**Walking helper for light factory work**

**Who needs it**
- Integrators who set up one robot for one customer's hall. It takes small parts and bins from conveyors and racks built for people.
- It is a white, full-size humanoid robot with two legs, two arms, hands and a head.

**What it must do**
- Walk on level indoor floors between stations.
- Work at heights of 800 to 1,300 mm, and reach at least 650 mm from shoulder to fingertip.
- Hold 2 kg in each hand with the arms straight and level.
- Run 1.3 hours on a charge at an average of 450 W.
- Carry all its sensing and computing.

**Limits**
- Height 1,600 mm; mass at most 60 kg, so that two people can lift it.
- Dry halls with some dust, up to 35 °C.
- Emergency stop on the robot and by radio, stop category 1 of IEC 60204-1. Drive power is off within 3 s, and the robot then rests safely without power.

**What it must fit**
- The site's 48 V charger: 54.6 V, 8 A.
- The site's overhead safety line: two M8 eye bolts to DIN 580.
- The site's radio network, 2.4 and 5 GHz.

**Service**
- One technician changes the battery in five minutes with hand tools.

**Volume, cost and maker**
- 40 robots a year.
- Build cost aim: €80,000 each. All tooling together: €20,000.
- The maker is a small machine shop that also buys printed parts. The printer takes pieces up to 400 mm long.

# The design

**Weight on two feet**

I start from the legs, because everything above them is load. I size with 45 kg. Three postures set the torques.

- Crouching with the knees at 80°, the shins lean 36° and the knee stands 368 × sin 36° = 216 mm ahead of the ankle. Half the weight on that lever is 221 N × 0.216 m = 48 N m.
- On one foot, the hip must hold the body up sideways: 45 × 9.81 × 0.105 m = 46 N m, with the hips 210 mm apart.
- Tipping onto the toe, 155 mm ahead of the ankle, asks 45 × 9.81 × 0.155 = 68 N m of the ankle. More than that the foot can't use.

The obvious leg has a rotary gear in each joint. A size 20 strain-wave gear bears 34 N m on average, so it fails at the knee. A larger one would put its weight in the knee and ankle, where the leg has to swing it. I choose ball screws beside the bones instead. A 48 V motor of 1.17 N m on a 5 mm lead pushes 2π × 1.17 × 0.9 / 0.005 = 1,320 N. On the shin's 52 mm lever that is 69 N m at best, and at least 53 N m from 20 to 90° of knee bend.

At the hip, one screw for roll on a 38 mm lever would give 50 N m at best, and less as the joint turns. That leaves almost nothing over 46. So two screws stand behind the thigh and share the work: together they pitch the leg, against each other they roll it. From 45° of forward pitch to 15° back, roll then has at least 69 N m and pitch 110. The price is that roll is complete only from 60° of forward pitch to 15° back.

Two more screws work each ankle from the heel, 46 mm behind the joint. Here I take an 8 mm lead. It gives 825 N a screw and, from 20° of forward lean to 25° back, at least 68 N m of pitch, which is what the foot can use, and the motor turns more slowly for the same ankle speed. All ten screw drives share one motor, housing, tube and push rod.

Hip yaw carries little torque but the whole leg's tilting moment. A geared servo turns it, and a 40 × 65 × 10 crossed-roller bearing takes the moment: 130 N m of pitch, to which the drivers are held, against 270 N m static. Hip and ankle pivot on crosses in needle bearings, the knee on two 6805 ball bearings. Thigh plates, yokes and shin spines are milled from 7075. The pelvis beam and hip blocks are bulky enough for 6061.

**Arms that hold two kilograms**

The arm has 251 mm to the elbow and 232 mm to the wrist, which brings the fingertip to 732 mm from the shoulder. The load lies 619 mm out: 2 × 9.81 × 0.619 = 12.1 N m. With the arm's own weight I expect 24.6 N m at the shoulder and 11.4 at the elbow.

Here rotary gears do fit, and their hollow shafts take the cables. A flat motor of 0.33 N m behind a 100:1 gear gives 0.33 × 100 × 0.7 = 23 N m. That suits the elbow and the arm's yaw, but fails at the shoulder. Waist and shoulders therefore get size 20 at 120:1, for 27 N m. The nine modules use the same motor, cap and driver board; the board also serves the screw drives.

Bought servos turn neck, forearms and wrists. Each hand has six self-locking micro servos, so that it keeps its grip without current. In all there are 41 driven axes.

Both arms held out with their loads move the centre of mass forward by 49 N m / 481 N = 102 mm. This is why the foot reaches 155 mm ahead of the ankle.

**A trunk of plates, and skins without moulds**

For 40 torsos a year I bolt the frame together. Front and back are 4 mm aluminium plates cut by laser. A bent 2 mm channel closes each side and takes the shear. Milled plates between them hold the waist, shoulder and neck drives. The shoulder plates also carry the M8 threads for the safety line, so the robot hangs from its frame and not from its covers.

There are 35 different nylon pieces. Spread over them, the tooling money is €570 each, which buys no injection mould. They are sintered in PA12 instead, mostly with walls of 2 to 2.5 mm. This also allows bosses and undercuts freely. The thigh's front would be 434 mm long with the fairings round the hip's ears, too long for the printer. I split it along a chevron that its shape has anyway. Where nylon carries a wrist servo, the screws pass through steel sleeves, so that their clamping doesn't rest on plastic.

**Current, signals and heat**

A 650 Wh battery in a pack on the back gives 650 × 0.9 / 450 = 1.3 h. It slides along a tray onto a drawer connector. One power board fuses each limb. Five CAN buses run with the power: one for each leg, one for each arm, and one for waist and neck.

Arm cables pass through the joints down to the forearm's roll, and in small loops round the wrist. Each leg's trunk runs down behind the waist, through the hip plate, and hangs in a loop between the hip's drives before it enters the thigh. There it ends in an eight-way plug, while the outlets beside it have six ways. With the same plugs, a swap would feed the leg backward through one fuse.

Two computers and a converter warm the chest with about 110 W. Two fans that move 8 l/s carry this off at 110 / (1.2 × 1,005 × 0.008) = 11 K.

**Stopping a machine that balances**

Cutting the power at once would drop the robot. Brakes in every leg joint would add weight and cost, and a robot locked in mid-step still falls over. So the stop has the robot squat, and the contactor opens after 2 s, whatever the computer does. In the squat the hips, knees and ankles lie on mechanical stops. I estimate the centre of mass 37 mm ahead of the ankles, well inside the foot.

**Putting it together and opening it again**

Motors and joint modules are built and tested on the bench. The torso goes onto the pelvis, then come head, chest covers and battery. Each leg arrives complete with its hip block, and four M6 screws hold it to the pelvis. The arms follow from the shoulder outward; each finger slides into the palm as a unit, held by one screw. To change the battery, one takes out four screws of the pack's cover and two under the tray.

**Check against the brief**

- Height: met, 1,598 mm.
- Mass: met on paper. I size with 45 kg, but with catalogue weights I expect about 51, so it has to be weighed. At 51 kg the crouch would ask 54 N m, just over the knee's least rating, and tipping onto the toe 78 N m of the ankle, over its 68. At 80° the knee's screw has a 48 mm lever, so 1,320 × 0.048 = 63 N m still hold the crouch. The stop's squat, at 111°, asks 250 N × 0.253 m = 63 N m on a lever of only 33 mm. Just the drivers' short-time 2,260 N hold that, with 75 N m, so rising from it has to be tested for heat. The ankle's 68 N m is what it bears for long; for the moment of a tip its drivers allow 1,200 N a screw, and 68 × 1,200 / 825 = 99 N m are enough.
- Reach: met, 732 mm. Working height: met, with the shoulder at 1,320 mm; at 800 mm the fingertips still reach √(732² − 520²) = 515 mm out.
- Payload, arm straight and level: not shown yet. On estimated arm weights the shoulder uses 24.6 of 27 N m, with under a tenth to spare, the elbow 11.4 of 23, and the wrist 3.5 of 4 in pitch and 2.1 of 3 in yaw. With the wrist bent 45°, the forearm's roll needs about its whole 2.5 N m. The arm has to be weighed before release; if it is heavier, the shoulder needs a higher gear ratio. The fingers' grip on 2 kg has to be tested.
- Sensing and computing on board: met, with a stereo camera, an inertial unit, a force sensor in each foot and two computers.
- Running time at 450 W, walking, dust, and cooling at 35 °C: to be tested. The 1.3 h leave nothing for ageing cells: the pack must grow, or the buyer say when it is replaced.
- Stop: a button on the back and a radio stop act on the safety unit, and power goes after the squat, as category 1 asks. It is off after 2 s, so the time is met. The yellow ground behind the red button isn't in the model yet. The squat has to be tested. With no brakes, raised arms sink once the power is off. So the stop also draws in and lowers the arms during the squat; held out with their loads, they would put the centre of mass 37 + 102 = 139 mm ahead, just 16 mm short of the toes. From level, the fingertips swing up to 0.732 × π / 2 = 1.15 m in the 2 s, so this has to be tested with loads and beside racks before the robot is released. If the supply or the balancing computer fails while the robot stands, nothing balances it and it can fall; near people it stays on the safety line. Whether that line reaches every station is still to be asked of the buyer.
- Charger: met, with a 60 V, 10 A socket.
- Eye bolts: their fit is met, with two M8 threads under 26 mm holes in the chest's covers. Pulled straight, each may carry 140 kg, against 51 for the robot at rest; the jerk of a caught fall on lugs and threads must be worked out before release. The holes are sized for the rings: 4 mm above its seat, where the cover ends, a 36 mm ring is already 2 × √(4 × 32) = 23 mm wide. Holes of 21 mm would be 2 mm too narrow and keep the bolts off their seats, and only the line catches a falling robot. The line needs a spreader bar over the head, wider than the ears: they reach 133 mm out, past the bolts at 126 mm, and legs that rise straight or meet above would press on ears and head. This has to be tested with the head turned.
- Radio network: to be tested. The aerials at the ears suit both bands, and lead to the rear computer's radio card. The front computer has the same card, so that the two stay alike.
- Battery change in five minutes: to be tested.
- Cost and tooling: not costed; the parts list has to be priced first. Shared motors and boards, laser-cut plates and covers without moulds serve it.

Two more limits remain for the controller. Near the ends of hip pitch there is little roll, and with the arm turned 90° and the elbow fully bent, the arm's covers touch.

design.py (build123d, millimetres) builds the pieces and their assembly, and ends with product, the parts list, where each made piece names the folder of its shop programs. Its other words: bodies: what moves as one, the first standing still; joins: how the copies of a body hold; joints: a tree, each at 0 in the pose drawn; loops: pins that close a linkage; couples: gears, screws, belts and cables; cables: drawn only; order: each copy with the way it comes from, and how far; show: about six seconds of the product at work; yearly: how many are made in a year; spec: the ratings, loads, sizes and flows of such a product; drives: what moves each axis; tools: tool points with their payload; balances: it walks, flies, swims or balances. Part 1 of 6:

FILE: design.py
"""4, a 1,600 mm biped with 41 driven axes. It faces -y, and its left side is +x."""

import contextlib
import functools
import math
from collections import defaultdict

from build123d import *


def polar(r, angle):
    return r * math.cos(math.radians(angle)), r * math.sin(math.radians(angle))


def circle_of(d, count, start=0):
    """Places of a bolt circle."""
    return [polar(d / 2, start + 360 * k / count) for k in range(count)]


def corners(u, v, about=(0, 0)):
    """Places of a rectangular bolt pattern."""
    return [(about[0] + a * u, about[1] + b * v) for a in (1, -1) for b in (1, -1)]


# Skeleton
THIGH, SHIN, ANKLE_Z = 428, 368, 70
HIP_X, LEG_SPLAY, HIP_CANT = 105, 3, 4
HIP_Z = ANKLE_Z + polar(THIGH + SHIN, LEG_SPLAY)[0]
SHOULDER_X, SHOULDER_Z, ARM_SPLAY = 227.5, 1320, 5.5
UPPER_ARM, FOREARM, WRIST = 251, 232, 53
NECK_Z = 1389

# Shop standards
WALL, PANEL, SEAM = 2.5, 2, 0.15  # sintered covers, and the sculpted shells of chest and limbs; each half stands back from the parting by SEAM
LEAD_IN, SLIP, TIGHT, BOND = 0.5, 0.08, 0.01, 0.06  # chamfer; play of a pilot; interference of a bearing journal (k5); play of a bonded seat
DOWEL_PRESS = 0.02  # an m6 pin's hole is reamed so much under size
CLEAR = {2: 2.4, 2.5: 2.9, 3: 3.4, 4: 4.5, 5: 5.5, 6: 6.6, 8: 9}  # ISO 273 clearance holes
HEAD = {2: 3.8, 2.5: 4.5, 3: 5.5, 4: 7, 5: 8.5, 6: 10, 8: 13}  # ISO 4762 heads
PITCH = {2: 0.4, 2.5: 0.45, 3: 0.5, 4: 0.7, 5: 0.8, 6: 1, 8: 1.25}
INSERT_D, INSERT_L, BOSS_D = 4, 5, 10  # M3 heat-set insert and its boss
CABLE_BUSH_D, SMALL_BUSH_D = 12, 9
TRUNK_D, LEAD_D, CORE_D, SENSOR_LEAD_D = 7, 5, 1.4, 2.5  # a CAN pair with four cores of 18 AWG, or of 0.5 mm2: two to a pole, each on a contact of its own; one core of 0.5 mm2; a sensor's lead

# Driver board and its cap, in all nineteen motors
BOARD_D, BOARD_BORE, BOARD_T, PAD_T = 44, 10, 1.6, 1
BOARD_SCREWS = circle_of(37, 2)
SOCKETS = {"in": (45, 15.3, 6), "out": (135, 15.3, 6), "motor": (270, 14, 8)}  # Pico-Lock 2.0 on the board's back, mouths outward: angle, radius, ways
ENCODER_SOCKET, SOCKET_RELIEF = (0, 8.2), (10, 6, 1.2)  # the output encoder's socket lies on the back too
LEAD_NOTCH = 13  # in the cap's flange, for the eight cores of the motor's lead side by side
ENCODER_D, ENCODER_H, ENCODER_AT, TARGET_D, TARGET_AT = 25, 4, 10, 20, (8.2, 10.2, 11.2)  # a joint module's inductive output encoder, so far behind the housing; its target's hub, disc and face
CAP_BORE, CAP_D, CAP_FLANGE, CAP_FLOOR, CAP_END, EYE_CAP_END = 45, 48, 4, 8.5, 12.5, 16.5
CAP_CLOCK, SOCKET_Z = 45, -8.5  # the cap is turned so that its inlet looks along +y
MAGNET_D, MAGNET_BORE, MAGNET_T, MAGNET_AT = 20, 12, 2.5, 1.5  # its back lies MAGNET_AT inside the cap

# Linear actuator: z runs along the rod from the motor housing's front face
MOTOR_D, MOTOR_WAIST, MOTOR_L, MOTOR_BAND = 58, 52, 64, 12
STATOR_D, STATOR_AT, STATOR_L, STATOR_BORE, END_TURN = 48, 24, 35, 28, 3.5
THRUST, THRUST_AT, THRUST_LIP = (10, 26, 8), 1.5, 21  # two 7000 angular-contact bearings
THRUST_END = THRUST_AT + 2 * THRUST[2]
SCREW_D, SCREW_L, SCREW_FLAT, SCREW_THREAD, ROTOR_END, ROTOR_HUB = 12, 134, 4, 8, 59.5, 14.5
SCREW_LEAD = {"Ball": 8, "Fine ball": 5}  # of the ankles; of hips and knees
CAP_SCREWS, TUBE_SCREWS = circle_of(53, 4), circle_of(47, 4, 45)
RETAINER_D, RETAINER_T, LOCK_THREAD, LOCK_SLOT = 36, 3, 28, (3.5, 1.5)  # the housing's spigot, and the ring that is screwed into it
TUBE_D, TUBE_BORE, TUBE_L, TUBE_FLANGE_D, TUBE_FLANGE_T, TUBE_THREAD, TUBE_FLAT = 39, 34, 150, 54, 5, 35, 19.1
KEY_W, KEY_IN, KEY_OUT, KEY_SPAN, KEY_SCREWS = 5, 13.8, 16.8, (30, 138), (45, 123)
BUMPER, STROKE = (22, 33, 3), 92
NUT_D, NUT_L, NOSE_D, NOSE_L = 26, 26, 18, 10  # ball nut with an M18 x 1 nose
ROD_D, ROD_BORE, ROD_L, ROD_HEAD, ROD_FLATS, ROD_COLLAR, GUIDE_L, COLLAR_T = 18, 13, 128, 24, 21, 27, 12, 3
NUT_HOME = RETAINER_T + BUMPER[2]
GLAND_AT = NUT_HOME + NUT_L + GUIDE_L + COLLAR_T + STROKE + BUMPER[2]
GLAND_END, BUSH, WIPER = TUBE_L + 8, (18, 20, 10), (18, 24, 4)
EYE_BOSS_D, EYE_BOSS_END = 16, 24
EYE_D, EYE_W, EYE_L, EYE_OUT, BALL_D, BALL_W, BALL_NECK, PIN_D = 22, 7, 32, 20, 17.5, 20, 11, 8  # M8 rod end that tilts 27 degrees
PIN_SEAT, PIN_LOCK_X = PIN_D - DOWEL_PRESS, 16.5  # a pressed pin's hole; the set screw of a pin that slides in
REAR_EYE = MOTOR_L + EYE_BOSS_END + EYE_OUT
FRONT_EYE = NUT_HOME + NUT_L + ROD_L + EYE_OUT

# Joint modules: one motor behind two sizes of strain-wave gear; z runs out of the mounting face
GEAR = {17: (62, 24.5), 20: (70, 27.7)}  # flat-cup units of the CSD class: diameter, and length under the output flange (26.5 and 29.7 over it)
RATIO = {17: 100, 20: 120}
MODULE_D, MODULE_L, MODULE_STACK, MODULE_BORE, MODULE_SCREWS = 62, 27, 10, 30, circle_of(54, 4, 22.5)
GEAR_SCREWS = {17: MODULE_SCREWS, 20: circle_of(62, 4, 67.5)}  # the cap's screws reach into the small gear; the large one has four of its own
PILOT_D, FLANGE_D, FLANGE_OUT, SPIGOT_D, SPIGOT_L, HUB_D = 44, 38, 2, 16, 1.5, 37
FLANGE_SCREWS = circle_of(27, 6, 30)
ROTOR_BEARING, ROTOR_ABUTMENTS, SHAFT_BORE, SHAFT_D, GUARD = (15, 21, 4), (16.6, 19.4), 9, 18, (7, 8)  # two 6702, and the shoulders at their inner and outer rings; cable guard tube
MODULE_STATOR_AT, MODULE_FLANGE, GENERATOR_BORE, GENERATOR_FLAT = 13, 5, 14, 6.2

# Pivots of hip, knee and ankle, measured from the joint's middle
CROSS_ARM, EAR_IN, EAR_OUT, KNEE_HALF = 22, 23, 39, 22.5
THRUST_WASHER, NEEDLE_PLAY = (15, 22, 0.8), 0.02
CROSS_SPAN = EAR_IN - THRUST_WASHER[2] - 0.05
PIVOT = {"cross": dict(bearing=(15, 21, 12), lip=24, shank=12, floor=12, top=36.5, recess=24),  # HK1512 drawn cups, 9.4 kN static
         "knee": dict(bearing=(25, 37, 7), lip=25, shank=25, floor=13, top=34, recess=37)}  # 6805, 2.9 kN static
TRUNNION_SEAT, TRUNNION_SCREW, PULLER, KNEE_FLANGE, AIR_GAP = 9, 4, (8, 0.75), 28.5, 1.5  # the screw's seat lies so far under the trunnion's end, below a fine thread for a puller
BEARING_SEAT = {"cross": PIVOT["cross"]["bearing"][1] - 0.035, "knee": PIVOT["knee"]["bearing"][1]}  # R6 and H7
CROSS_BORES = [BEARING_SEAT["cross"], PIVOT["cross"]["recess"]]
SLEEVE_D, SLEEVE_L, SLEEVE_SEAT = 8, 10, 6  # hollow dowels round M6 screws

# Pelvis
BEAM_Z, BEAM_DEPTH, BEAM_TOP_WALL, BEAM_BELLY = (930, 993), 90, 10, 700  # its underside is an arc of this radius
BLOCK_X, BLOCK_Z, BLOCK_FLOOR = (-37, 35), (76, 130), 96  # hip block, from the hip's middle
BLOCK_BOLT_Y, BLOCK_BOLT_Z, BLOCK_BOLT_SEAT = 38, (84, 118), 29
BARREL_D, BARREL_L, BARREL_AT = 15, 14, -54
YAW_SERVO_W, YAW_SERVO_TOP, YAW_HORN_D = 52, 184, 46
YAW_SERVO_SCREWS, YAW_SERVO_SEAT, YAW_HORN_SCREWS = corners(20, 20), 90, circle_of(26, 4)
YAW_DOWEL_D, YAW_DOWELS = 4, circle_of(20, 2, 45)
YAW_BEARING, YAW_HUB_D, YAW_HUB_SEAT = (40, 65, 10), 48, 69  # RB4010 crossed-roller bearing, 270 N m static
YAW_NIP, YAW_RETAINER_T, YAW_SHOULDER = 0.2, 8, 56  # its rings stand proud of block and hub, so that the retainer clamps the outer one and the servo's horn the inner one
YAW_RETAINER_SCREWS = corners(20, 31) + corners(30.5, 21)
PLATE_W, PLATE_Z, PLATE_REGISTER, PLATE_CABLE = 128, (39, 48), 1, (0, 51)
YOKE_D, YOKE_NECK, YOKE_BRIDGE, YOKE_SCREWS = 43, 32, 28, corners(9, 15)  # the thigh's ears meet the bridge just past the range of roll
HIP_LEVER, HIP_ROD_X, YOKE_TAIL, ROD_BOSS_D = (54, -18.5), 38, 21, 17  # (y, z) of the hip actuators' upper eyes
COLUMN = {"waist": dict(d=60, boss=8.5, length=92, edge=5, screw=5, bolts=circle_of(49, 4, 45)),
          "arm": dict(d=50, boss=6, length=67.5, edge=1, screw=4, bolts=corners(*polar(21.5, 60)))}
# A pin in the plate above runs in a sector of the column, and stops it just past its range: the pin's radius, the angle each way, the collar's diameter and the sector's depth
COLUMN_STOP = {"waist": (28, 48, 60, 19.5), "arm": (27.5, 93, 62, 14)}
COLUMN_BORE, COLUMN_TOP, COLUMN_PILOT, COLUMN_CABLE = 36, 12, 2.5, 24

# Thigh, from the hip's middle; places are (y, z)
SPAR_Y, HIP_EAR_R, KNEE_EAR_R = (-18, 9), 19, 25
KNEE_ANCHOR, KNEE_ANCHOR_SCREWS = (-44, -93), [(-6, -68), (-6, -104)]
HIP_ANCHOR, HIP_ANCHOR_SCREWS = (42, -334), [(1.5, -312), (1.5, -352)]
THIGH_PARTING, THIGH_SHELL_SCREWS = -4.5, [(-11, -135), (-11, -392)]
FAIRING_R, FAIRING_ROOT = HIP_EAR_R + 0.5, -35  # the shell's fairings wrap the hip's ears, to pass under plate and yoke; webs tie them to its flanks down to this height
THIGH_TIES = [(s * x, z) for x, z in ((75, -116), (61, -330)) for s in (1, -1)]
SPAR_POCKETS = [(-22, -58), (-148, -205), (-262, -298)]
SPLITTER, SPLITTER_SCREWS, THIGH_SPLITTER, SHIN_SPLITTER = (46, 72), [(0, 17), (0, -17)], (-13, -234), -235
SPLITTER_PLUGS = {"trunk": (1.5, 1), "first": (-15, 1), "knee": (0, -1), "second": (-15, -1), "third": (15, -1)}  # Micro-Fit sockets: x, and at which end
SENSOR_PLUGS, PLUG_PEG = [(16, y) for y in (-8, 2, 12)], 4.6  # and how far a socket's peg lies from the board's end
TRUNK_PEGS = (-2.35, 2.35)  # the trunk's socket is an eight-way Micro-Fit 43045-0800 with two pegs; the others have six ways and one peg

# Shin, from the knee's middle
KNEE_ARM, KNEE_ANGLE, KNEE_BOSS_R, LUG_R, KNEE_BUFFER = 52, 122, 22, 11, (8, 20, 10)
KNEE_STOPS = (-1, 111)  # there the lever and the heel of the spine meet the buffers, before the actuator's stroke ends
BUFFER_ANGLE = math.degrees(math.acos((KNEE_BOSS_R - LUG_R) / KNEE_ARM) - math.acos((KNEE_BOSS_R + KNEE_BUFFER[1] / 2) / KNEE_ARM))  # from a lug to the buffer on its flank
KNEE_LEVER, KNEE_BAR = polar(KNEE_ARM, KNEE_ANGLE), polar(KNEE_ARM, KNEE_ANGLE + KNEE_STOPS[0] - BUFFER_ANGLE)
KNEE_HEEL = polar(KNEE_ARM, KNEE_ANGLE + KNEE_STOPS[0] - KNEE_STOPS[1] - 2 * BUFFER_ANGLE)
SPINE_Y, SPINE_END, SPINE_WAIST, SPINE_WAISTS = (-48, -27), -311, 14, [(-62, -132), (-174, -260)]
GIMBAL = (37, 20, -153)
GIMBAL_RING, GIMBAL_WALL, GIMBAL_H, GIMBAL_COLLAR = (47, 56.4), 7, 16, (44, 56, 20)
GIMBAL_BARS, GIMBAL_BACK, GIMBAL_SCREWS, PIVOT_BUSH = (5, 17), -18, corners(16, 11), (8, 10, 6)
GIMBAL_HALF, CHEEK_T = GIMBAL_RING[0] / 2 + GIMBAL_WALL + 0.2, 9
GIMBAL_SPAN = GIMBAL[0] + GIMBAL_HALF + CHEEK_T
CHEEK_SCREWS = corners(GIMBAL_SPAN - CHEEK_T / 2, sum(GIMBAL_BARS) / 2)
FORK_BRIDGE, FORK_LEG, FORK_SCREWS, FORK_DOWELS, ANKLE_EAR_R = 12, 14, corners(13, 7), [(0, 9), (0, -9)], 17.5
GUARD_SCREWS_Z, SLEEVE_FLANGE = (-85, -277), 3
LIMITERS = {"M2.5x4": (4, 5.5, 0.5), "M3x3": (5, 7, 1), "M3x10": (5, 7, 1), "M4x4": (6, 8, 1)}  # flanged steel sleeves that take a screw's load off the nylon: diameter, flange, its thickness

# Foot, from the ankle's middle
FOOT_W, FOOT_Y, SOLE_T, FOOT_PLATE_T, TOE_L, TOE_TOP = 100, (-155, 85), 6, 12, 24, -40
FOOT_INSET, TOE_T = 2, 6  # the plate lies so far inside the sole, and runs on under the bumper as a thinner toe
FOOT_RIM, FOOT_RIM_FALL, FOOT_RIM_KNEE = 20, 15, 10  # the rim's height, and how far it falls from y = FOOT_RIM_KNEE to the toe
SENSOR_D, SENSOR_Z = 52, (-52, -32)
SENSOR_TOP_SCREWS, SENSOR_FOOT_SCREWS, TOE_SCREWS = corners(9, 13), circle_of(38, 4, 45), [(24, -122), (-24, -122)]
HEEL_LEVER, HEEL_ROD_X, ANKLE_BASE_TOP = 46, 36, -23
ANKLE_STOP, FORK_EAR_R = 55, 16  # leaning so far forward, the fork's legs lie on two lands of the bracket's front ear, before the push rods reach its ears

# Torso frame
BASE_Z, BASE_HALF, FRAME_Y, FRAME_T = (1078, 1087), 58, 44, 4
SHOULDER_PLATE_X, SHOULDER_PLATE_HALF = (130, 138), 38
HOIST_X, HOIST_Z, HOIST_LUG, HOIST_HOLE = 126, (37, 50), 20, 26  # M8 threads over the shoulders, for the DIN 580 eye bolts of a hoist or tether
NECK_PLATE_Z, NECK_PLATE_HALF = (1304, 1312), 26
BASE_SCREWS = [(s * x, sum(BASE_Z) / 2) for x in (46, 16) for s in (1, -1)]
FRAME_FOOT, FRAME_LEAN, FRAME_EDGE = (61, 1077), 20, 222  # the plates' slanting edges: where they begin, their lean and their length
WEB_T, WEB_SPAN, WEB_FLANGE, WEB_SCREW_IN, WEB_SCREWS = 2, (46, 214), 13, 7, (53, 104, 156, 207)  # a channel over these edges closes each side; all is measured from the edge and along it
RESISTOR_AT = 92  # the brake resistor lies on the right one, away from the battery
SHOULDER_SCREWS = corners(sum(SHOULDER_PLATE_X) / 2, 24, (0, SHOULDER_Z))
NECK_SCREWS = [(s * 20, sum(NECK_PLATE_Z) / 2) for s in (1, -1)]
CHEST_SCREWS = [(s * x, z) for x, z in ((108, 1272), (58, 1110)) for s in (1, -1)]
BACK_SCREWS = [(s * x, z) for x, z in ((102, 1250), (44, 1100)) for s in (1, -1)]
COMPUTER, COMPUTER_Z, FAN, FAN_X = (110, 100, 28), 1222, (60, 10, 25), 25  # each fan sits to one side, so that the two don't face each other
FAN_SCREWS = corners(FAN[2], FAN[2], (FAN_X, 0))[::3]
EXHAUST, EXHAUST_AT = (40, 15, 16), (109, 1320)  # two fans in the back plate draw air up from the hem, and blow it out behind the shoulders
EXHAUSTS = [(s * EXHAUST_AT[0], EXHAUST_AT[1]) for s in (1, -1)]
EXHAUST_SCREWS = [(s * x, z) for x, z in corners(EXHAUST[2], EXHAUST[2], EXHAUST_AT)[1:3] for s in (1, -1)]
COMPUTER_SCREWS = corners(48, 43, (0, COMPUTER_Z))
POWER_BOARD, POWER_BOARD_Z, STANDOFF_L = (130, 90), 1215, 8
POWER_SCREWS = corners(60, 40, (0, POWER_BOARD_Z))
OUTLETS = {"left leg": (1, -4), "right leg": (-1, -4), "left arm": (1, 28), "right arm": (-1, 28), "waist": (1, 12)}  # Micro-Fit sockets in the side edges: side, and height
SIDE_PLUGS = {**OUTLETS, "battery": (1, -23), "converter": (-1, 12), "brake": (-1, -23)}
TOP_PLUGS = {"front computer": -40, "rear computer": -29, "safety": -16, "neck": 1, "front bus": 21, "rear bus": 40}
PRECHARGE_PLUG = -12  # in the lower edge
CONTACTOR, CONVERTER, BOX_AT = (34, 40, 42), (34, 48, 22), (53, 1146)
SAFETY_UNIT, SAFETY_AT, BRAKE_RESISTOR, RESISTOR_SCREWS = (40, 70, 30), (-79, 1226), (16, 50, 16), corners(10.7, 19.85)[::3]
IMU, IMU_AT = (16, 30, 10), (47, 0)
# The battery's 39 cells of 21700 lie fore and aft in seven nested rows of six (141 x 74 x 135 with holders and straps); the socket takes three of the places, and a bay of 17 under them the protection board and the fuse
BATTERY, BATTERY_Z, TRAY_T, TRAY_GAP = (150, 78, 165), 1140, 3, 6
TRAY_SCREWS, TRAY_HALF, TRAY_TOP, TRAY_LEAD, RAIL_PLAY = corners(30, 48, (0, 1214)), 42, 1272, (10, 4), 0.4
BATTERY_PLUG, PLUG_BODY, PLUG_FLANGE = (65, 1226), (14, 44, 8), (16, 66, 3)  # drawer connector: its body, with how far it enters the battery, and its flange
PLUG_SCREWS = [(BATTERY_PLUG[0], BATTERY_PLUG[1] + s * 28) for s in (1, -1)]
PACK_HALF, PACK_Z, PACK_BACK, PACK_SCREWS = 96, (1128, 1353), 152, corners(87, 52, (0, 1246))
BATTERY_PAD, BATTERY_PAD_Z = (50, 20, 8), 1295  # foam, squeezed to TRAY_GAP behind the battery
POD, POD_Z, POD_FACE = (146, 32), 1325, PACK_BACK - WALL - 0.5  # the buttons stay on the chest when the pack's cover comes off
BUTTONS = {"Stop button": (0, 31), "Power button": (-57, 21), "Reset button": (-33, 21), "Charge socket": (45, 23)}  # x, and the hole in the cover
CLAMP_Z, LOW_CLAMP_Z, CLAMP_RISE, CLAMP_SEAT = 1093, 976, 9, 6  # cord grips of the legs' trunks, above and below the waist
THIGH_CLAMP = (KNEE_ANCHOR_SCREWS[0][0] + 10, -86)  # (y, z) of the third, on the knee anchor's back
CLAMP_SCREWS, LOW_CLAMP_SCREWS = ([(s * 15, z) for s in (1, -1)] for z in (CLAMP_Z, LOW_CLAMP_Z))

# Arm
SHOULDER_SHAFT_D, SHOULDER_BALL_D, SHOULDER_BALL_FRONT, SHOULDER_BALL_EDGE = 34, 98, -60, 24
ROLL_FACE, MOUNT_T, SHOULDER_LEG = 18, 6, (-44, -37)
SHOULDER_COVER_SCREWS = circle_of(83, 2, 90)
ARM_SPAR_Y, ARM_SPAR_HALF, YAW_FACE = (32, 48), HUB_D / 2, -135.5
ARM_CHANNEL, ARM_POCKET, ARM_RIM = (13, 41), (20, 36), (64, 71, 15)  # width and floor of the cable's channel and of the pocket in the spar's back; bore, diameter and depth of the rim under the foot
ARM_TIES, ARM_LOW_TIES = [(s * 11, -61) for s in (1, -1)], [(s * 32, -172) for s in (1, -1)]
ELBOW_HALF, ELBOW_R, ELBOW_NECK, ELBOW_TOP = 24, 48, 30, (38, 46)
ELBOW_FACE, ELBOW_COVER_SCREWS = ELBOW_HALF - MOUNT_T, [polar(41, a) for a in (200, 340)]
FOREARM_SPAR_X, FOREARM_SPAR_HALF, FOREARM_SHELF, FOREARM_SHELF_R = (26, 34), 14, (-77, -68), 22
ELBOW_STOPS = ((29, -121), (36, 8))  # radius of each stop pin, and the elbow's angle at which the forearm's spar meets it
ELBOW_PINS = [polar(r, 270 + angle + math.copysign(math.degrees(math.asin((FOREARM_SPAR_HALF + PIN_D / 2) / r)), angle)) for r, angle in ELBOW_STOPS]
FOREARM_TIES = [(s * 8.5, -72.5) for s in (1, -1)]
WRIST_CONVERTER, WRIST_CONVERTER_X = (23, 33, 12), -20
ROLL_DRIVE, ROLL_HORN = (44, 61), (30, 3)
ROLL_DRIVE_SCREWS, ROLL_HORN_SCREWS = circle_of(34, 4), circle_of(22, 4, 45)
SUNK_SCREW, SUNK_DEPTH = min(ROLL_DRIVE_SCREWS), 4  # it lies under the converter
FORK_D, FORK_Z, FORK_GAP, FORK_CHEEK_R, FORK_NOTCH = 73, (-185, -144), 50, 17, -171
WRIST_HALF, WRIST_TOP, WRIST_PLATE, WRIST_EYE_R, HORN_GRIP = 23, 27.5, 7, 16.5, 4

# Bus servos of the neck: z is its axis, and its case reaches to -y
SERVO_W, SERVO_NOSE, SERVO_TAIL, SERVO_HALF, HORN_D, HORN_HALF = 28.5, 11.25, -35.25, 17, 20.5, 19
SERVO_SCREWS, HORN_SCREWS, SERVO_FIT = corners(11, 20, (0, -12)), circle_of(16, 4, 45), 0.15
TAIL_SCREWS, IDLER_SCREWS = SERVO_SCREWS[1::2], HORN_SCREWS[::2]

# Planetary servos of the wrists: z is its axis, and two screws hold its side at +y
WRIST_CASE = {"pitch": (50, 12), "yaw": (44, 16)}  # width, and corner radius
BIG_HALF, BIG_HORN_D, BIG_HORN_HALF, BIG_HORN_T = 22, 26, 24.6, 6
BIG_SIDE_SCREWS, BIG_HORN_SCREWS = [(0, s * 13) for s in (1, -1)], circle_of(22, 4, 45)
BIG_HORNS = ((1, BIG_HORN_SCREWS), (-1, BIG_HORN_SCREWS[:2]))  # horn and idler

# Hand; +x is its back
HAND_AXIS = -17  # the wrist's second axis
KNUCKLE, FINGER_Y, FINGER_W, PHALANX, FINGERTIP = (6, -128), (-30, -10, 10, 30), 17, 46, 39
KNUCKLE_R, FINGER_HUB, TONGUE_W, FINGER_SLOT, FINGER_PLAY = 10.5, 6, 9.6, 4.6, 0.25
LINK_R, LINK_ANGLES, LINK_T, AXLE_D, LINK_PIN_D, PIVOT_PLAY = 7, (138, 42), 1.5, 3, 2, 0.03
PIVOT_HOLES = [round(d + play, 2) for d in (AXLE_D, LINK_PIN_D) for play in (0, PIVOT_PLAY)]  # these are reamed
FINGER_FLEX, FINGER_CRANK, ROOT_W, CLEVIS_W, CLEVIS_R = 85, 9.5, 12, 19, 10
THUMB_AXIS, THUMB_Z, THUMB_CRANK, THUMB_FLEX, THUMB_POSE, THUMB_DROOP = (-15, -35), -52, 14, 40, 24, 18
THUMB_SWING, SWING_CRANK, SWING_Z, THUMB_BASE_Z, THUMB_LEAD_Z = 66, 12.5, -57, (-110, -37), -68
MICRO_W, MICRO_L, MICRO_ROD, MICRO_GAP, MICRO_PIN = 12, 40, 4, 12.5, 34  # micro linear servo; its case's distance from the joint, and its tail pin's from its nose
HAND_PARTING, HAND_COVER_TOP, HAND_BOSS_X, HAND_RIB = 7, -47.5, 19, (12, -72.5, -63)  # the rib's top, and from where to where it runs
HAND_SCREWS, FINGER_SCREWS = [(s * 20, -67.5) for s in (1, -1)], [(y, -67.5) for y in FINGER_Y]
DECK_X, DOVETAIL, DOVETAIL_PLAY, FINGER_FLOOR, FINGER_TAB = 2.5, (15, 11, 3), 0.3, 1.5, 3.5  # each finger slides into a dovetail (foot, neck, height), with play at every face, and is held by one screw
HAND_BOARD, CUFF = (44, 18, 5), (1.2, -21)
PAD_SHEET, FINGER_PAD, PALM_PAD = 2, (16, 10), (28, 54)  # rubber on what grips
PAD_SEATS = {"phalanx": ((-8.7, -24), 0), "tip": ((-5.3, -24), 20), "palm": ((-22, -95), 8)}  # (x, z) of the seat's middle, and its lean

# Neck and head
NECK_BALL_R, NECK_KNUCKLE_D, NECK_STEM, NECK_FOOT = 45, 43, 36, -41
NECK_SLIT = ((18, -17), (38, -29))  # (x, z) of its ends, in each cheek of the ball
NECK_COLLAR_D, NECK_COLLAR_Z, HEAD_SCREWS = 45, (1428, 1436), circle_of(30, 3, 30)
NECK_CABLE, NECK_CABLE_D, CAMERA_CABLE = (0, 8), CABLE_BUSH_D, 14
HEAD_PARTING, EYE_X, EYE_Z, EYE_RECESS_D, EYE_FLOOR, LENS_D = -5, 54, 1513, 52, -72, 12
EAR, EAR_D, EAR_X, AERIAL_T, AERIAL_TOP = (14, 1504), 32, (106, 133), 10, 1597
ANTENNA = (3.8, 85)
BRACKET_T, BRACKET_Y, CAMERA = 2, -30, (140, 30, 30)
CAMERA_SCREWS, VISOR_TIES, BROW_TIES = [(s * 25, EYE_Z) for s in (1, -1)], [(s * 30, 1470) for s in (1, -1)], [(s * 42, 1574) for s in (1, -1)]

# Shells: rows of (z, left edge, right edge, depth from the parting)
THIGH_FRONT = [(-15, -61, 61, 56), (-33, -68, 68, 82), (-67, -75, 75, 85), (-116, -82, 82, 87), (-183, -81, 81, 88), (-313, -71, 71, 80), (-398, -59, 59, 73), (-418, -54, 54, 70)]
THIGH_BACK = [(-15, -61, 61, 80), (-33, -68, 68, 84), (-67, -75, 75, 88), (-116, -82, 82, 91), (-183, -81, 81, 92), (-313, -71, 71, 88), (-398, -59, 59, 70), (-418, -54, 54, 64)]
THIGH_CREASES, THIGH_CORNER = (34, 63), 14  # how far the second and the fifth row dip at the ridge; radius of the corners over the knee
CHEST = [(1077, -81, 81, 68), (1122, -104, 104, 79), (1178, -125, 125, 89), (1234, -141, 141, 95), (1290, -148, 148, 95), (1345, -150, 150, 88), (1363, -150, 150, 82), (1371, -147, 147, 77), (1374, -140, 140, 69)]
NECKLINE, SCOOP = [(132, 1377), (92, 1371), (78, 1354)], [(-56, 1354), (-94, 1313)]
SCOOP_R, NECK_HOLE, HEM = 170, 78, (700, 4)  # radius and rise of the arch in the front's lower edge
HEAD_FRONT = [(1430, -32, 32, 26), (1435, -55, 55, 47), (1446, -76, 76, 65), (1461, -93, 93, 79), (1481, -104, 104, 88), (1510, -109, 109, 92), (1535, -106, 106, 89), (1555, -98, 98, 81), (1572, -85, 85, 69), (1585, -69, 69, 54), (1594, -51, 51, 38), (1598, -34, 34, 23)]
HEAD_BACK = [(z, x0, x1, round(1.12 * depth)) for z, x0, x1, depth in HEAD_FRONT]
VISOR = [(0, 1555), (50, 1554), (84, 1545), (102, 1524), (102, 1496), (87, 1462), (56, 1436), (0, 1420)]
VISOR_BACK = -31
ARM_FRONT = [(-14, -55, 48, 50), (-48, -55, 48, 50), (-140, -48, 43, 42), (-201, -44, 40, 30)]
ARM_BACK = [(47, -12, 12, 35), (42, -25, 25, 45), (28, -41, 40, 54), (0, -52, 48, 58), (-48, -55, 48, 58), (-140, -48, 43, 57), (-201, -44, 40, 50)]
FOREARM_ROWS = [(48, -22, 22, 22), (40, -36, 36, 36), (24, -49, 49, 48), (0, -54, 54, 52), (-22, -51, 51, 47), (-40, -45, 45, 38), (-58, -42, 42, 34), (-100, -36, 36, 33), (-143, -32, 32, 32)]
# Shin guard: rows of (z, half width, y where the flank ends, x and y of the corner, y of the ridge)
SHIN_GUARD = [(-10, 38, -40, 30, -52, -56), (-20, 48, -38, 35, -61, -69), (-36, 62, -33, 40, -62, -72), (-100, 64, -44, 57, -54, -75), (-335, 40, -37, 35, -45, -60), (-372, 37, -36, 32, -44, -58)]
# Palm: rows of (z, palm side, back, half breadth, corner radius)
PALM = [(-9, -28.5, 28.5, 38, 10), (-28, -28, 28, 41, 11), (-46, -27, 29, 44, 11), (-80, -25, 34, 46, 12), (-108, -21, 30, 46, 10), (-133, -15, 24, 44, 5)]


# Sketches. Across x they are drawn in (y, z), across y in (x, z), and across z in (x, y).

AXES = {"x": Vector(1, 0, 0), "y": Vector(0, 1, 0), "z": Vector(0, 0, 1)}
ORIGIN = [(0, 0)]


def point(axis, place, at):
    u, v = place
    return Vector({"x": (at, u, v), "y": (u, at, v), "z": (u, v, at)}[axis])


def discs(d, places=ORIGIN):
    with BuildSketch() as sketch:
        with Locations(*places):
            Circle(d / 2)
    return sketch.sketch


def outline(places):
    """A polygon; a third number rounds that corner."""
    area = sum(a[0] * b[1] - a[1] * b[0] for a, b in zip(places, [*places[1:], places[0]]))
    with BuildSketch() as sketch:
        Polygon(*[p[:2] for p in (places if area > 0 else places[::-1])], align=None)
        for u, v, r in (p for p in places if len(p) > 2 and p[2]):
            fillet(sketch.vertices().sort_by_distance((u, v, 0))[0], r)
    return sketch.sketch


def rect(u0, u1, v0, v1, r=0):
    return outline([(u0, v0, r), (u1, v0, r), (u1, v1, r), (u0, v1, r)])


def centred(width, height, r=0, about=(0, 0)):
    return rect(about[0] - width / 2, about[0] + width / 2, about[1] - height / 2, about[1] + height / 2, r)


def both_sides(half):
    """An outline from its half at +u."""
    return outline([*half, *[(-p[0], *p[1:]) for p in half[::-1] if p[0]]])


def belt(*circles):
    """The outline round circles (u, v, radius), listed anticlockwise."""
    spans = []
    for (u0, v0, r0), (u1, v1, r1) in zip(circles, [*circles[1:], circles[0]]):
        spans.append(math.degrees(math.atan2(v1 - v0, u1 - u0) - math.acos((r0 - r1) / math.hypot(u1 - u0, v1 - v0))))
    on = lambda circle, angle: Vector(circle[:2]) + Vector(polar(circle[2], angle))
    with BuildSketch() as sketch:
        with BuildLine():
            for k, circle in enumerate(circles):
                start, end = spans[k - 1], spans[k]
                ThreePointArc(on(circle, start), on(circle, start + (end - start) % 360 / 2), on(circle, end))
                Line(on(circle, end), on(circles[(k + 1) % len(circles)], end))
        make_face()
    return sketch.sketch


def blended(shape, r):
    """The sketch with its inside corners rounded."""
    face, = shape.faces()
    inward = lambda corner: sum(face.is_inside(corner.center() + Vector(polar(0.05, a))) for a in range(1, 360, 5)) > 38
    with BuildSketch() as sketch:
        add(face)
        fillet([corner for corner in sketch.vertices() if inward(corner)], r)
    return sketch.sketch


def slot(a, b, width):
    return belt((*a, width / 2), (*b, width / 2))


def hexagon(flats):
    return outline(circle_of(flats / math.cos(math.radians(30)), 6))


# Features of the part that is being built


def pad(sketch, axis, a, b, mode=Mode.ADD):
    """Extrudes the sketch along the axis from a to b."""
    plane = {"x": Plane.YZ.offset(a), "y": Plane.XZ.offset(-a), "z": Plane.XY.offset(a)}[axis]
    return extrude(plane * sketch, abs(b - a), dir=AXES[axis] * math.copysign(1, b - a), mode=mode)


def pocket(sketch, axis, a, b):
    pad(sketch, axis, a, b, Mode.SUBTRACT)


def trim(sketch, axis, a=-2000, b=2000):
    """Keeps what lies inside the sketch, seen along the axis."""
    pad(sketch, axis, a, b, Mode.INTERSECT)


def turn(profile, axis="z", places=ORIGIN, mode=Mode.ADD):
    """Revolves a profile of (diameter, place along the axis); a third number chamfers that corner."""
    spots, path = [Vector(p[0] / 2, p[1]) for p in profile], []
    for k, p in enumerate(profile):
        beside = (spots[k - 1], spots[(k + 1) % len(spots)])
        path += [spots[k] + (q - spots[k]).normalized() * p[2] for q in beside] if len(p) > 2 else [spots[k]]
    body = revolve(Plane.XZ * outline([(p.X, p.Y) for p in path]), Axis.Z, mode=Mode.PRIVATE)
    add([Plane(point(axis, place, 0), z_dir=AXES[axis]).location * body for place in places], mode=mode)


def holes(d, axis, places, a, b):
    pocket(discs(d, places), axis, a, b)


def tapped(m, axis, places, face, tip):
    """Blind threads for screws whose tips end at tip."""
    holes(m, axis, places, face, tip + math.copysign(math.ceil(6.4 * PITCH[m]) / 2, tip - face))


def counterbores(m, axis, places, top, seat, bottom):
    wide = HEAD[m] + (0.5 if m < 5 else 1)
    turn([(0, top), (wide, top), (wide, seat), (CLEAR[m], seat), (CLEAR[m], bottom), (0, bottom)], axis, places, Mode.SUBTRACT)


def countersinks(m, axis, places, top, bottom):
    """For ISO 10642 heads."""
    cone = top + math.copysign((2.24 * m - CLEAR[m]) / 2, bottom - top)
    turn([(0, top), (2.24 * m, top), (CLEAR[m], cone), (CLEAR[m], bottom), (0, bottom)], axis, places, Mode.SUBTRACT)


def seat(d, axis, place, mouth, floor):
    """A bore that fits, with its lead-in."""
    inside = mouth + math.copysign(LEAD_IN, floor - mouth)
    turn([(0, mouth), (d + 2 * LEAD_IN, mouth), (d, inside), (d, floor), (0, floor)], axis, [place], Mode.SUBTRACT)


def bearing_seat(kind, axis, side, mouth=EAR_OUT, place=(0, 0)):
    """The seat in an ear; its lip touches the outer ring only. A recess takes the encoder or the cap."""
    (_, outside, _), lip, _, _, top, recess = PIVOT[kind].values()
    seat(recess, axis, place, side * mouth, side * (top if recess > outside else lip))
    if recess > outside:
        seat(BEARING_SEAT[kind], axis, place, side * top, side * lip)
    holes(outside - 4, axis, [place], side * lip, side * EAR_IN)


def sleeve_seats(axis, places, face, way, press=0):
    """Half of a hollow dowel stands in each of the two pieces; the reamer stops short of the floor."""
    holes(SLEEVE_D - press, axis, places, face, face + way * SLEEVE_SEAT)


def mount(size, axis, face, back, place=(0, 0)):
    """The pilot bore and four countersinks that take a joint module."""
    seat(PILOT_D, axis, place, back, face)
    countersinks(4, axis, [(place[0] + u, place[1] + v) for u, v in mount_screws(size)], back, face)


def mount_screws(size):
    return circle_of(GEAR[size][0] - 8, 4, 45)


def output_hub(axis, face, seat_at, back):
    """The hub that is bolted to a joint module's output, with its spigot and the cable's way."""
    pad(discs(HUB_D), axis, face, back)
    pad(discs(SPIGOT_D - SLIP), axis, face, face + math.copysign(SPIGOT_L, face - back))
    counterbores(4, axis, FLANGE_SCREWS, back, seat_at, face)
    holes(SHAFT_BORE, axis, ORIGIN, face + math.copysign(SPIGOT_L, face - back), back)


def bosses(skin, axis, places, face, way, d=BOSS_D):
    """Bosses from a face out to the shell's skin."""
    add(pad(discs(d, places), axis, face, face + way * 200, Mode.PRIVATE) & skin)


def insert_bosses(skin, places, face, way=-1):
    bosses(skin, "y", places, face, way)
    holes(INSERT_D, "y", places, face, face + way * (INSERT_L + 3))


def screw_bosses(skin, axis, places, face, way, grip=3):
    bosses(skin, axis, places, face, way)
    counterbores(3, axis, places, face + way * 200, face + way * grip, face)


def tie_bosses(skin, places, face, root):
    """Bosses of a back shell that reach over the seam to the face; their screws come from behind."""
    bosses(skin, "y", places, root, 1)
    pad(discs(BOSS_D - 2, places), "y", face, root)
    counterbores(3, "y", places, 200, face + 4, face)


# Sculpted shells


def even(rows, count):
    """Rows at even steps, on curves that pass through the given ones and never overshoot them."""
    steps = [math.hypot(b[0] - a[0], max(abs(v - u) for u, v in zip(a[1:4], b[1:4]))) for a, b in zip(rows, rows[1:])]
    rates = [[(v - u) / h for u, v in zip(a, b)] for a, b, h in zip(rows, rows[1:], steps)]
    slopes = [rates[0], *([2 * p * q / (p + q) if p * q > 0 else 0 for p, q in zip(a, b)] for a, b in zip(rates, rates[1:])), rates[-1]]
    out = []
    for i in range(count):
        s, k = i * sum(steps) / (count - 1), 0
        while k < len(steps) - 1 and s > steps[k]:
            s, k = s - steps[k], k + 1
        t, h = s / steps[k], steps[k]
        out.append([(1 + 2 * t) * (1 - t) ** 2 * a + t * (1 - t) ** 2 * h * p + t * t * (3 - 2 * t) * b + t * t * (t - 1) * h * q for a, b, p, q in zip(rows[k], rows[k + 1], slopes[k], slopes[k + 1])])
    return out


def inside(rows, wall, shut):
    """The rows of the room behind a wall. It runs out past each end that isn't shut."""
    out = []
    for k, (z, x0, x1, depth) in enumerate(rows):
        a, b = rows[max(k - 1, 0)], rows[min(k + 1, len(rows) - 1)]
        lean = math.atan((b[2] - b[1] - a[2] + a[1] + 2 * (b[3] - a[3])) / 4 / (b[0] - a[0]))
        rise, step = wall * math.sin(lean), wall * math.cos(lean)
        if k in (0, len(rows) - 1):
            inward = math.copysign(1, rows[len(rows) // 2][0] - z)
            rise, step = (inward * wall, step) if shut[k > 0] else (-inward, wall / math.cos(lean) + inward * math.tan(lean))
        out.append((z + rise, x0 + step, x1 - step, depth - step + 1))
    return out


def half_section(row, base, side, full, ridge=0.0, dip=0.0):
    """Half an outline, from the parting at y = base. full: 0.55 an ellipse, 0.9 nearly square. ridge: the slope at its crest; dip: how far its crest lies lower."""
    z, x0, x1, depth = row
    middle, edges = (x0 + x1) / 2, []
    for half in (x0 - middle, x1 - middle):
        poles = [(1, 0), (1, full * depth), (full, depth - ridge * full * abs(half)), (0, depth)]
        poles = [Vector(middle + half * u, base + side * v, z - dip * (1 - u)) for u, v in poles]
        edges.append(Edge.make_bezier(*(poles if half < 0 else poles[::-1])))
    return Wire([*edges, Edge.make_line((x1, base, z), (x0, base, z))])


def half_body(rows, parting, side, full, wall=0.0, shut=(False, False), count=14):
    """A smooth solid on one side of the parting; with a wall, the room inside it."""
    base = parting + side * (SEAM - bool(wall))
    return Solid.make_loft([half_section(row, base, side, full) for row in even(inside(rows, wall, shut) if wall else rows, count)])


def mirrored(part):
    with BuildPart() as other:
        add(mirror(part, Plane.YZ, mode=Mode.PRIVATE))
    return other.part


# Bought parts


def make_screw(standard, m, length):
    """ISO 4762, 7380, 10642 or 4026, with its socket."""
    top = {"ISO4762": m, "ISO7380": 0.55 * m, "ISO10642": 0, "ISO4026": 0}[standard]
    head = {"ISO4762": [(HEAD[m], top, 0.1 * m), (HEAD[m], 0), (m, 0)],
            "ISO7380": [(m, top), (1.55 * m, 0.3 * m), (1.75 * m, 0.08 * m), (1.75 * m, 0), (m, 0)],
            "ISO10642": [(2.24 * m, 0), (m, -0.62 * m)], "ISO4026": [(m, 0)]}[standard]
    with BuildPart() as part:
        turn([(0, top), *head, (m, -length, 0.1 * m), (0, -length)])
        pocket(hexagon({"ISO4762": 0.8, "ISO4026": 0.5}.get(standard, 0.6) * m), "z", top, top - 0.42 * m)
    return part.part


def make_pin(d, length, edge=None):
    edge = edge or 0.1 * d
    with BuildPart() as part:
        turn([(0, 0), (d, 0, edge), (d, length, edge), (0, length)])
    return part.part


def make_ring(bore, outside, width):
    with BuildPart() as part:
        turn([(bore, 0), (outside, 0), (outside, width), (bore, width)])
    return part.part


def make_rod_bush():
    """As sold, it is larger than its seat; pressed in, its bore closes to 18.04."""
    bore, outside, width = BUSH
    return make_ring(bore + 0.12, outside + 0.08, width)


def make_pivot_bush():
    """As sold, it is larger than its seat; pressed in, its bore closes to 8.05."""
    bore, outside, width = PIVOT_BUSH
    return make_ring(bore + 0.1, outside + 0.05, width)


def make_needle_bearing():
    """Cup and needles; its bore is the circle inside the needles."""
    bore, outside, width = PIVOT["cross"]["bearing"]
    return make_ring(bore + NEEDLE_PLAY, outside, width)


def make_limiter(size):
    """Its flange lies on z = 0."""
    (d, flange, thickness), (m, length) = LIMITERS[size], map(float, size[1:].split("x"))
    with BuildPart() as part:
        turn([(m + 0.2, thickness), (flange, thickness), (flange, 0), (d, 0), (d, -length, 0.2), (m + 0.2, -length)])
    return part.part


def make_output_encoder():
    """Potted coils and their chip; z = 0 lies on the housing. Its skirt stands in the cap and sets the air gap. It has no magnet, and a magnet's field doesn't disturb it."""
    d, face, back = ENCODER_D - SLIP, -TARGET_AT[2] - 0.4, -ENCODER_AT - ENCODER_H
    with BuildPart() as part:
        turn([(TARGET_D + 1, -ENCODER_AT), (d, -ENCODER_AT, 0.3), (d, back, LEAD_IN), (GUARD[1], back, 1), (GUARD[1], face), (TARGET_D + 1, face)])
    return part.part


def make_output_target():
    """Copper sectors on a laminate disc; its face is flush with the guard tube's end."""
    hub, disc, face = TARGET_AT
    with BuildPart() as part:
        turn([(GUARD[1] + BOND, -hub, 0.2), (GUARD[1] + 2, -hub), (GUARD[1] + 2, -disc), (TARGET_D, -disc), (TARGET_D, -face), (GUARD[1] + BOND, -face)])
    return part.part


def make_rod_wiper():
    """Its lip is drawn free, and is stretched over the rod."""
    bore, outside, width = WIPER
    with BuildPart() as part:
        turn([(bore + 0.6, 0), (outside + 0.08, 0), (outside + 0.08, width), (bore - 0.8, width), (bore - 0.8, width - 0.5), (bore + 0.6, width - 2)])
    return part.part


def make_cable_bush(d, bore, length):
    """Its flange lies on z = 0."""
    with BuildPart() as part:
        turn([(bore, 1.5), (d + 2, 1.5, 0.5), (d + 2, 0), (d + 0.1, 0), (d + 0.1, -length, 0.5), (bore, -length)])
    return part.part


def make_battery_plug():
    """Its flange lies on y = 0; it floats 0.5 on its screws, and finds the battery's socket by its lead-in."""
    (width, height, depth), back = PLUG_BODY, -FRAME_T - 8
    with BuildPart() as part:
        pad(centred(width, height, 3), "y", back, TRAY_T + TRAY_GAP + depth)
        chamfer(part.edges().group_by(Axis.Y)[-1], 2)
        pad(centred(*PLUG_FLANGE[:2], 3), "y", 0, PLUG_FLANGE[2])
        holes(4, "y", [(0, z - BATTERY_PLUG[1]) for _, z in PLUG_SCREWS], 0, PLUG_FLANGE[2])
    return part.part


def make_cord_grip(second=TRUNK_D):
    """It stands on y = 0, and holds a trunk and a second cable."""
    with BuildPart() as part:
        pad(both_sides([(20, 0), (20, CLAMP_SEAT, 1), (11, CLAMP_SEAT), (11, CLAMP_RISE + 6, 4)]), "z", -5, 5)
        for side, d in ((1, TRUNK_D), (-1, second)):
            holes(d, "z", [(side * (TRUNK_D + 1) / 2, CLAMP_RISE)], -5, 5)
        holes(CLEAR[3], "y", [(x, 0) for x, _ in CLAMP_SCREWS], 0, CLAMP_SEAT)
    return part.part


def make_insert():
    with BuildPart() as part:
        pad(discs(INSERT_D) - discs(3), "z", 0, -INSERT_L)
    return part.part


def make_inner_ring(bore, outside, width):
    return make_ring(bore, bore + 0.32 * (outside - bore), width)


def make_outer_ring(bore, outside, width):
    return make_ring(bore + 0.32 * (outside - bore) + 0.5, outside, width)


def make_nut(m, flats, height):
    with BuildPart() as part:
        pad(hexagon(flats) - discs(m), "z", 0, height)
    return part.part


def make_standoff():
    with BuildPart() as part:
        pad(hexagon(5.5), "z", 0, STANDOFF_L)
        pad(discs(3), "z", 0, -FRAME_T)
        holes(3, "z", ORIGIN, STANDOFF_L, 1)
    return part.part


def make_stator(bore, stack):
    """Twelve wound teeth; the stack runs from z = 0 down, and is bonded into its housing."""
    d = STATOR_D - BOND
    with BuildPart() as part:
        turn([(bore, 0), (d, 0), (d, -stack), (bore, -stack)])
        coil = rect(bore / 2 + 0.5, d / 2 - 2.5, -bore / 9, bore / 9, 1.5)
        pad(Sketch() + [Rot(0, 0, 30 * k) * coil for k in range(12)], "z", END_TURN, -stack - END_TURN)
    return part.part


def make_screw_rotor():
    with BuildPart() as part:
        pad(discs(STATOR_BORE - 1), "z", -STATOR_AT, -STATOR_AT - STATOR_L)
        pad(discs(ROTOR_HUB), "z", -THRUST_END, -ROTOR_END)
        holes(THRUST[0], "z", ORIGIN, -THRUST_END, -STATOR_AT - 8)
        pocket(discs(THRUST[0]) - rect(SCREW_FLAT, 9, -9, 9), "z", -THRUST_END, -ROTOR_END)
    return part.part

def make_ball_screw():
    with BuildPart() as part:
        turn([(0, SCREW_L), (SCREW_D, SCREW_L, 1), (SCREW_D, 1), (ROTOR_HUB, 1), (ROTOR_HUB, -THRUST_AT), (THRUST[0], -THRUST_AT),
              (THRUST[0], 0.5 - ROTOR_END), (8, 0.5 - ROTOR_END), (8, -ROTOR_END - SCREW_THREAD, LEAD_IN), (0, -ROTOR_END - SCREW_THREAD)])
        pocket(rect(SCREW_FLAT, 9, -9, 9), "z", -STATOR_AT - 6, -ROTOR_END)
    return part.part


def make_ball_nut():
    """z = 0 is its shoulder."""
    with BuildPart() as part:
        turn([(SCREW_D + 0.1, -NUT_L), (NUT_D, -NUT_L, LEAD_IN), (NUT_D, 0), (NOSE_D, 0), (NOSE_D, NOSE_L, LEAD_IN), (SCREW_D + 0.1, NOSE_L)])
    return part.part


def make_rod_end():
    """The pin lies along x, and the shank points to -z."""
    with BuildPart() as part:
        pad(discs(EYE_D), "x", -EYE_W / 2, EYE_W / 2)
        turn([(0, -9), (EYE_W - 0.5, -9), (8, -13), (8, -EYE_L, LEAD_IN), (0, -EYE_L)])
        Sphere(BALL_D / 2 + 0.1, rotation=(0, 90, 0), mode=Mode.SUBTRACT)
    return part.part


def make_rod_end_ball():
    with BuildPart() as part:
        Sphere(BALL_D / 2, rotation=(0, 90, 0))
        pad(discs(BALL_NECK), "x", -BALL_W / 2, BALL_W / 2)
        holes(PIN_D, "x", ORIGIN, -BALL_W / 2, BALL_W / 2)
    return part.part


def make_gear_case(size):
    """Circular spline and the outer ring of the sealed crossed-roller bearing."""
    (d, length), spline = GEAR[size], 2.54 * size + 1
    with BuildPart() as part:
        turn([(FLANGE_D + 0.3, SPIGOT_L), (PILOT_D - SLIP, SPIGOT_L, 0.3), (PILOT_D - SLIP, 0), (d, 0, LEAD_IN), (d, -length), (CAP_D - SLIP, -length), (CAP_D - SLIP, -length - 1, 0.3),
              (ROTOR_ABUTMENTS[1], -length - 1), (ROTOR_ABUTMENTS[1], 1 - length), (spline, 1 - length), (spline, 8 - length), (spline + 3, 8 - length),
              (spline + 3, -9), (FLANGE_D + 0.3, -9)])
        holes(4, "z", mount_screws(size), 0, -10)
        holes(3, "z", GEAR_SCREWS[size], -length, 10 - length)
    return part.part


def make_gear_output(size):
    """Output flange, flexspline cup and cable guard tube."""
    length, cup = GEAR[size][1], 2.54 * size + 0.7
    end = -length - MODULE_L - TARGET_AT[2]
    with BuildPart() as part:
        turn([(GUARD[0], 0), (SPIGOT_D, 0), (SPIGOT_D, FLANGE_OUT, 0.3), (FLANGE_D, FLANGE_OUT, 0.3), (FLANGE_D, -9.5), (cup, -9.5), (cup, 1.5 - length),
              (cup - 1.6, 1.5 - length), (cup - 1.6, -10.5), (GUARD[1], -10.5), (GUARD[1], end), (GUARD[0], end)])
        holes(4, "z", FLANGE_SCREWS, FLANGE_OUT, -8.5)
    return part.part


def make_wave_generator(size):
    length, cam = GEAR[size][1], 2.54 * size - 1.2
    with BuildPart() as part:
        turn([(GENERATOR_BORE, 8 - length), (cam, 8 - length), (cam, 1.5 - length), (ROTOR_ABUTMENTS[0], 1.5 - length), (ROTOR_ABUTMENTS[0], -length - 1), (GENERATOR_BORE, -length - 1)])
        pad(rect(GENERATOR_FLAT + BOND / 2, 7.5, -3.5, 3.5), "z", 8 - length, -length - 1)
    return part.part


def make_joint_encoder(kind):
    """A potted absolute encoder that closes a bearing's bore. Its skirt stands on the recess's floor, or on the knee bearing's outer ring, and sets the air gap."""
    (_, _, width), lip, _, _, top, recess = PIVOT[kind].values()
    d, foot, face = recess - 0.08, top if kind == "cross" else lip + width, top + MAGNET_T + AIR_GAP
    with BuildPart() as part:
        turn([(0, face), (d - 2.8, face), (d - 2.8, foot), (d, foot, 0.3), (d, face + 3, 1), (0, face + 3)])
    return part.part


def make_yaw_servo():
    with BuildPart() as part:
        pad(centred(YAW_SERVO_W, YAW_SERVO_W, 5), "z", BLOCK_FLOOR, YAW_SERVO_TOP)
        holes(YAW_HORN_D + 0.4, "z", ORIGIN, BLOCK_FLOOR, BLOCK_FLOOR + 8.2)
        holes(3, "z", YAW_SERVO_SCREWS, BLOCK_FLOOR, BLOCK_FLOOR + 10)
        pocket(Sketch() + [centred(12, 9, 1, (x, YAW_SERVO_TOP - 36)) for x in (-11, 11)], "y", YAW_SERVO_W / 2 - 5, YAW_SERVO_W / 2)  # sockets of the trunk, in and out
    return part.part


def make_yaw_servo_output():
    face = BLOCK_Z[0] + YAW_BEARING[2]
    with BuildPart() as part:
        pad(discs(YAW_HORN_D), "z", face, BLOCK_FLOOR + 8)
        holes(5, "z", YAW_HORN_SCREWS, face, face + 11)
        holes(YAW_DOWEL_D + 0.03, "z", YAW_DOWELS, face, face + 7)
    return part.part


def make_servo():
    with BuildPart() as part:
        pad(rect(-SERVO_W / 2, SERVO_W / 2, SERVO_TAIL, SERVO_NOSE, 1.5), "z", -SERVO_HALF, SERVO_HALF)
        holes(8.2, "z", ORIGIN, -SERVO_HALF, SERVO_HALF)
        for side in (1, -1):
            holes(HORN_D + 0.5, "z", ORIGIN, side * SERVO_HALF, side * 14.3)
            holes(2.5, "z", SERVO_SCREWS, side * SERVO_HALF, side * 11)
    return part.part


def make_servo_horn():
    """Horn, shaft and idler."""
    with BuildPart() as part:
        turn([(0, HORN_HALF), (HORN_D, HORN_HALF), (HORN_D, 14.5), (8, 14.5), (8, -14.5), (HORN_D, -14.5), (HORN_D, -HORN_HALF), (0, -HORN_HALF)])
        holes(2, "z", HORN_SCREWS, -HORN_HALF, HORN_HALF)
    return part.part


def make_wrist_servo(kind):
    width, r = WRIST_CASE[kind]
    with BuildPart() as part:
        pad(centred(width, width, r), "z", -BIG_HALF, BIG_HALF)
        holes(8.2, "z", ORIGIN, -BIG_HALF, BIG_HALF)
        holes(2.5, "y", BIG_SIDE_SCREWS, width / 2, width / 2 - 7)
        for side in (1, -1):
            holes(BIG_HORN_D + 0.5, "z", ORIGIN, side * BIG_HALF, side * (BIG_HORN_HALF - BIG_HORN_T - 0.2))
    return part.part


def make_wrist_servo_horn():
    """Horn, shaft and idler."""
    outer, inner = BIG_HORN_HALF, BIG_HORN_HALF - BIG_HORN_T
    with BuildPart() as part:
        turn([(0, outer), (BIG_HORN_D, outer), (BIG_HORN_D, inner), (8, inner), (8, -inner), (BIG_HORN_D, -inner), (BIG_HORN_D, -outer), (0, -outer)])
        holes(2.5, "z", BIG_HORN_SCREWS, -outer, outer)
    return part.part


def make_wrist_converter():
    """Potted, with two through holes; the trunk comes in at one side, and 48 V and 24 V leave at its ends."""
    width, length, height = WRIST_CONVERTER
    with BuildPart() as part:
        pad(centred(width, length, 4), "z", 0, height)
        counterbores(3, "z", two_screws(WRIST_CONVERTER), height, 4, 0)
        for side in (1, -1):
            pocket(centred(12, 6, 1, (0, height - 4)), "y", side * length / 2, side * (length / 2 - 1))
        pocket(centred(12, 6, 1, (0, height - 4)), "x", width / 2, width / 2 - 3)
    return part.part


def make_roll_drive():
    d, length = ROLL_DRIVE
    with BuildPart() as part:
        turn([(8, 0), (d, 0, 1), (d, length, 1), (ROLL_HORN[0] + 0.3, length), (ROLL_HORN[0] + 0.3, length - 8.2), (8, length - 8.2)])
        holes(3, "z", ROLL_DRIVE_SCREWS, 0, 9)
        pocket(centred(12, 7, 1, (0, 24)), "y", -d / 2, 4 - d / 2)  # socket
    return part.part


def make_roll_drive_output():
    face = ROLL_DRIVE[1] + ROLL_HORN[1]
    with BuildPart() as part:
        pad(discs(ROLL_HORN[0]) - discs(8), "z", ROLL_DRIVE[1] - 8, face)
        holes(3, "z", ROLL_HORN_SCREWS, face, face - 9)
    return part.part


def make_micro_servo():
    """Its rod leaves at z = 0, toward +z; it swings on a pin through its tail."""
    with BuildPart() as part:
        pad(centred(MICRO_W, MICRO_W, 1), "z", 0, -MICRO_L)
        holes(MICRO_ROD + 0.1, "z", ORIGIN, 0, -24)
        holes(LINK_PIN_D + PIVOT_PLAY, "y", [(0, -MICRO_PIN)], -MICRO_W / 2, MICRO_W / 2)
    return part.part


def make_micro_servo_rod():
    """z = 0 is its eye."""
    with BuildPart() as part:
        pad(discs(MICRO_ROD), "z", 2.2, -27)
        holes(LINK_PIN_D, "y", ORIGIN, -MICRO_ROD, MICRO_ROD)
    return part.part


def make_force_sensor():
    low, high = SENSOR_Z
    with BuildPart() as part:
        turn([(0, low), (SENSOR_D, low, 1), (SENSOR_D, high, 1), (0, high)])
        holes(4, "z", SENSOR_TOP_SCREWS, high, high - 9)
        holes(5, "z", SENSOR_FOOT_SCREWS, low, low + 10)
    return part.part


def two_screws(size):
    return [(0, s * (size[1] / 2 - 5)) for s in (1, -1)]


def make_box(size):
    """An electrical unit that stands on z = 0, with two M3 threads under it and a socket in each end."""
    width, length, height = size
    with BuildPart() as part:
        pad(centred(width, length, 2), "z", 0, height)
        holes(3, "z", two_screws(size), 0, 8)
        for side in (1, -1):
            pocket(centred(width - 6, 5, 0, (0, height - 4)), "y", side * length / 2, side * (length / 2 - 2))
    return part.part


def make_computer():
    """It stands on z = 0; its fins carry the fan."""
    width, length, height = COMPUTER
    with BuildPart() as part:
        pad(centred(width, length, 3), "z", 0, height)
        pocket(Sketch() + [centred(4, length, 0, (8 * k + 4, 0)) for k in range(-6, 6)], "z", height, height - 9)
        holes(3, "z", [(x, z - COMPUTER_Z) for x, z in COMPUTER_SCREWS], 0, 8)
        holes(3, "z", FAN_SCREWS, height, height - 8)
        for side in (1, -1):
            pocket(Sketch() + [centred(10, 6, 0, (12.5 * k + 6.25, 14)) for k in range(-4, 4)], "y", side * length / 2, side * (length / 2 - 1.2))  # sockets
    return part.part


def make_fan(size, height, holes_at):
    with BuildPart() as part:
        pad(centred(size, size, 3) - discs(size - 2), "z", 0, height)
        pad(discs(size / 2), "z", 0, height - 1)
        pad(Sketch() + [Rot(0, 0, 90 * k) * centred(size - 1, 2) for k in range(2)], "z", 0, 1.5)
        holes(CLEAR[3], "z", corners(holes_at, holes_at), 0, height)
    return part.part
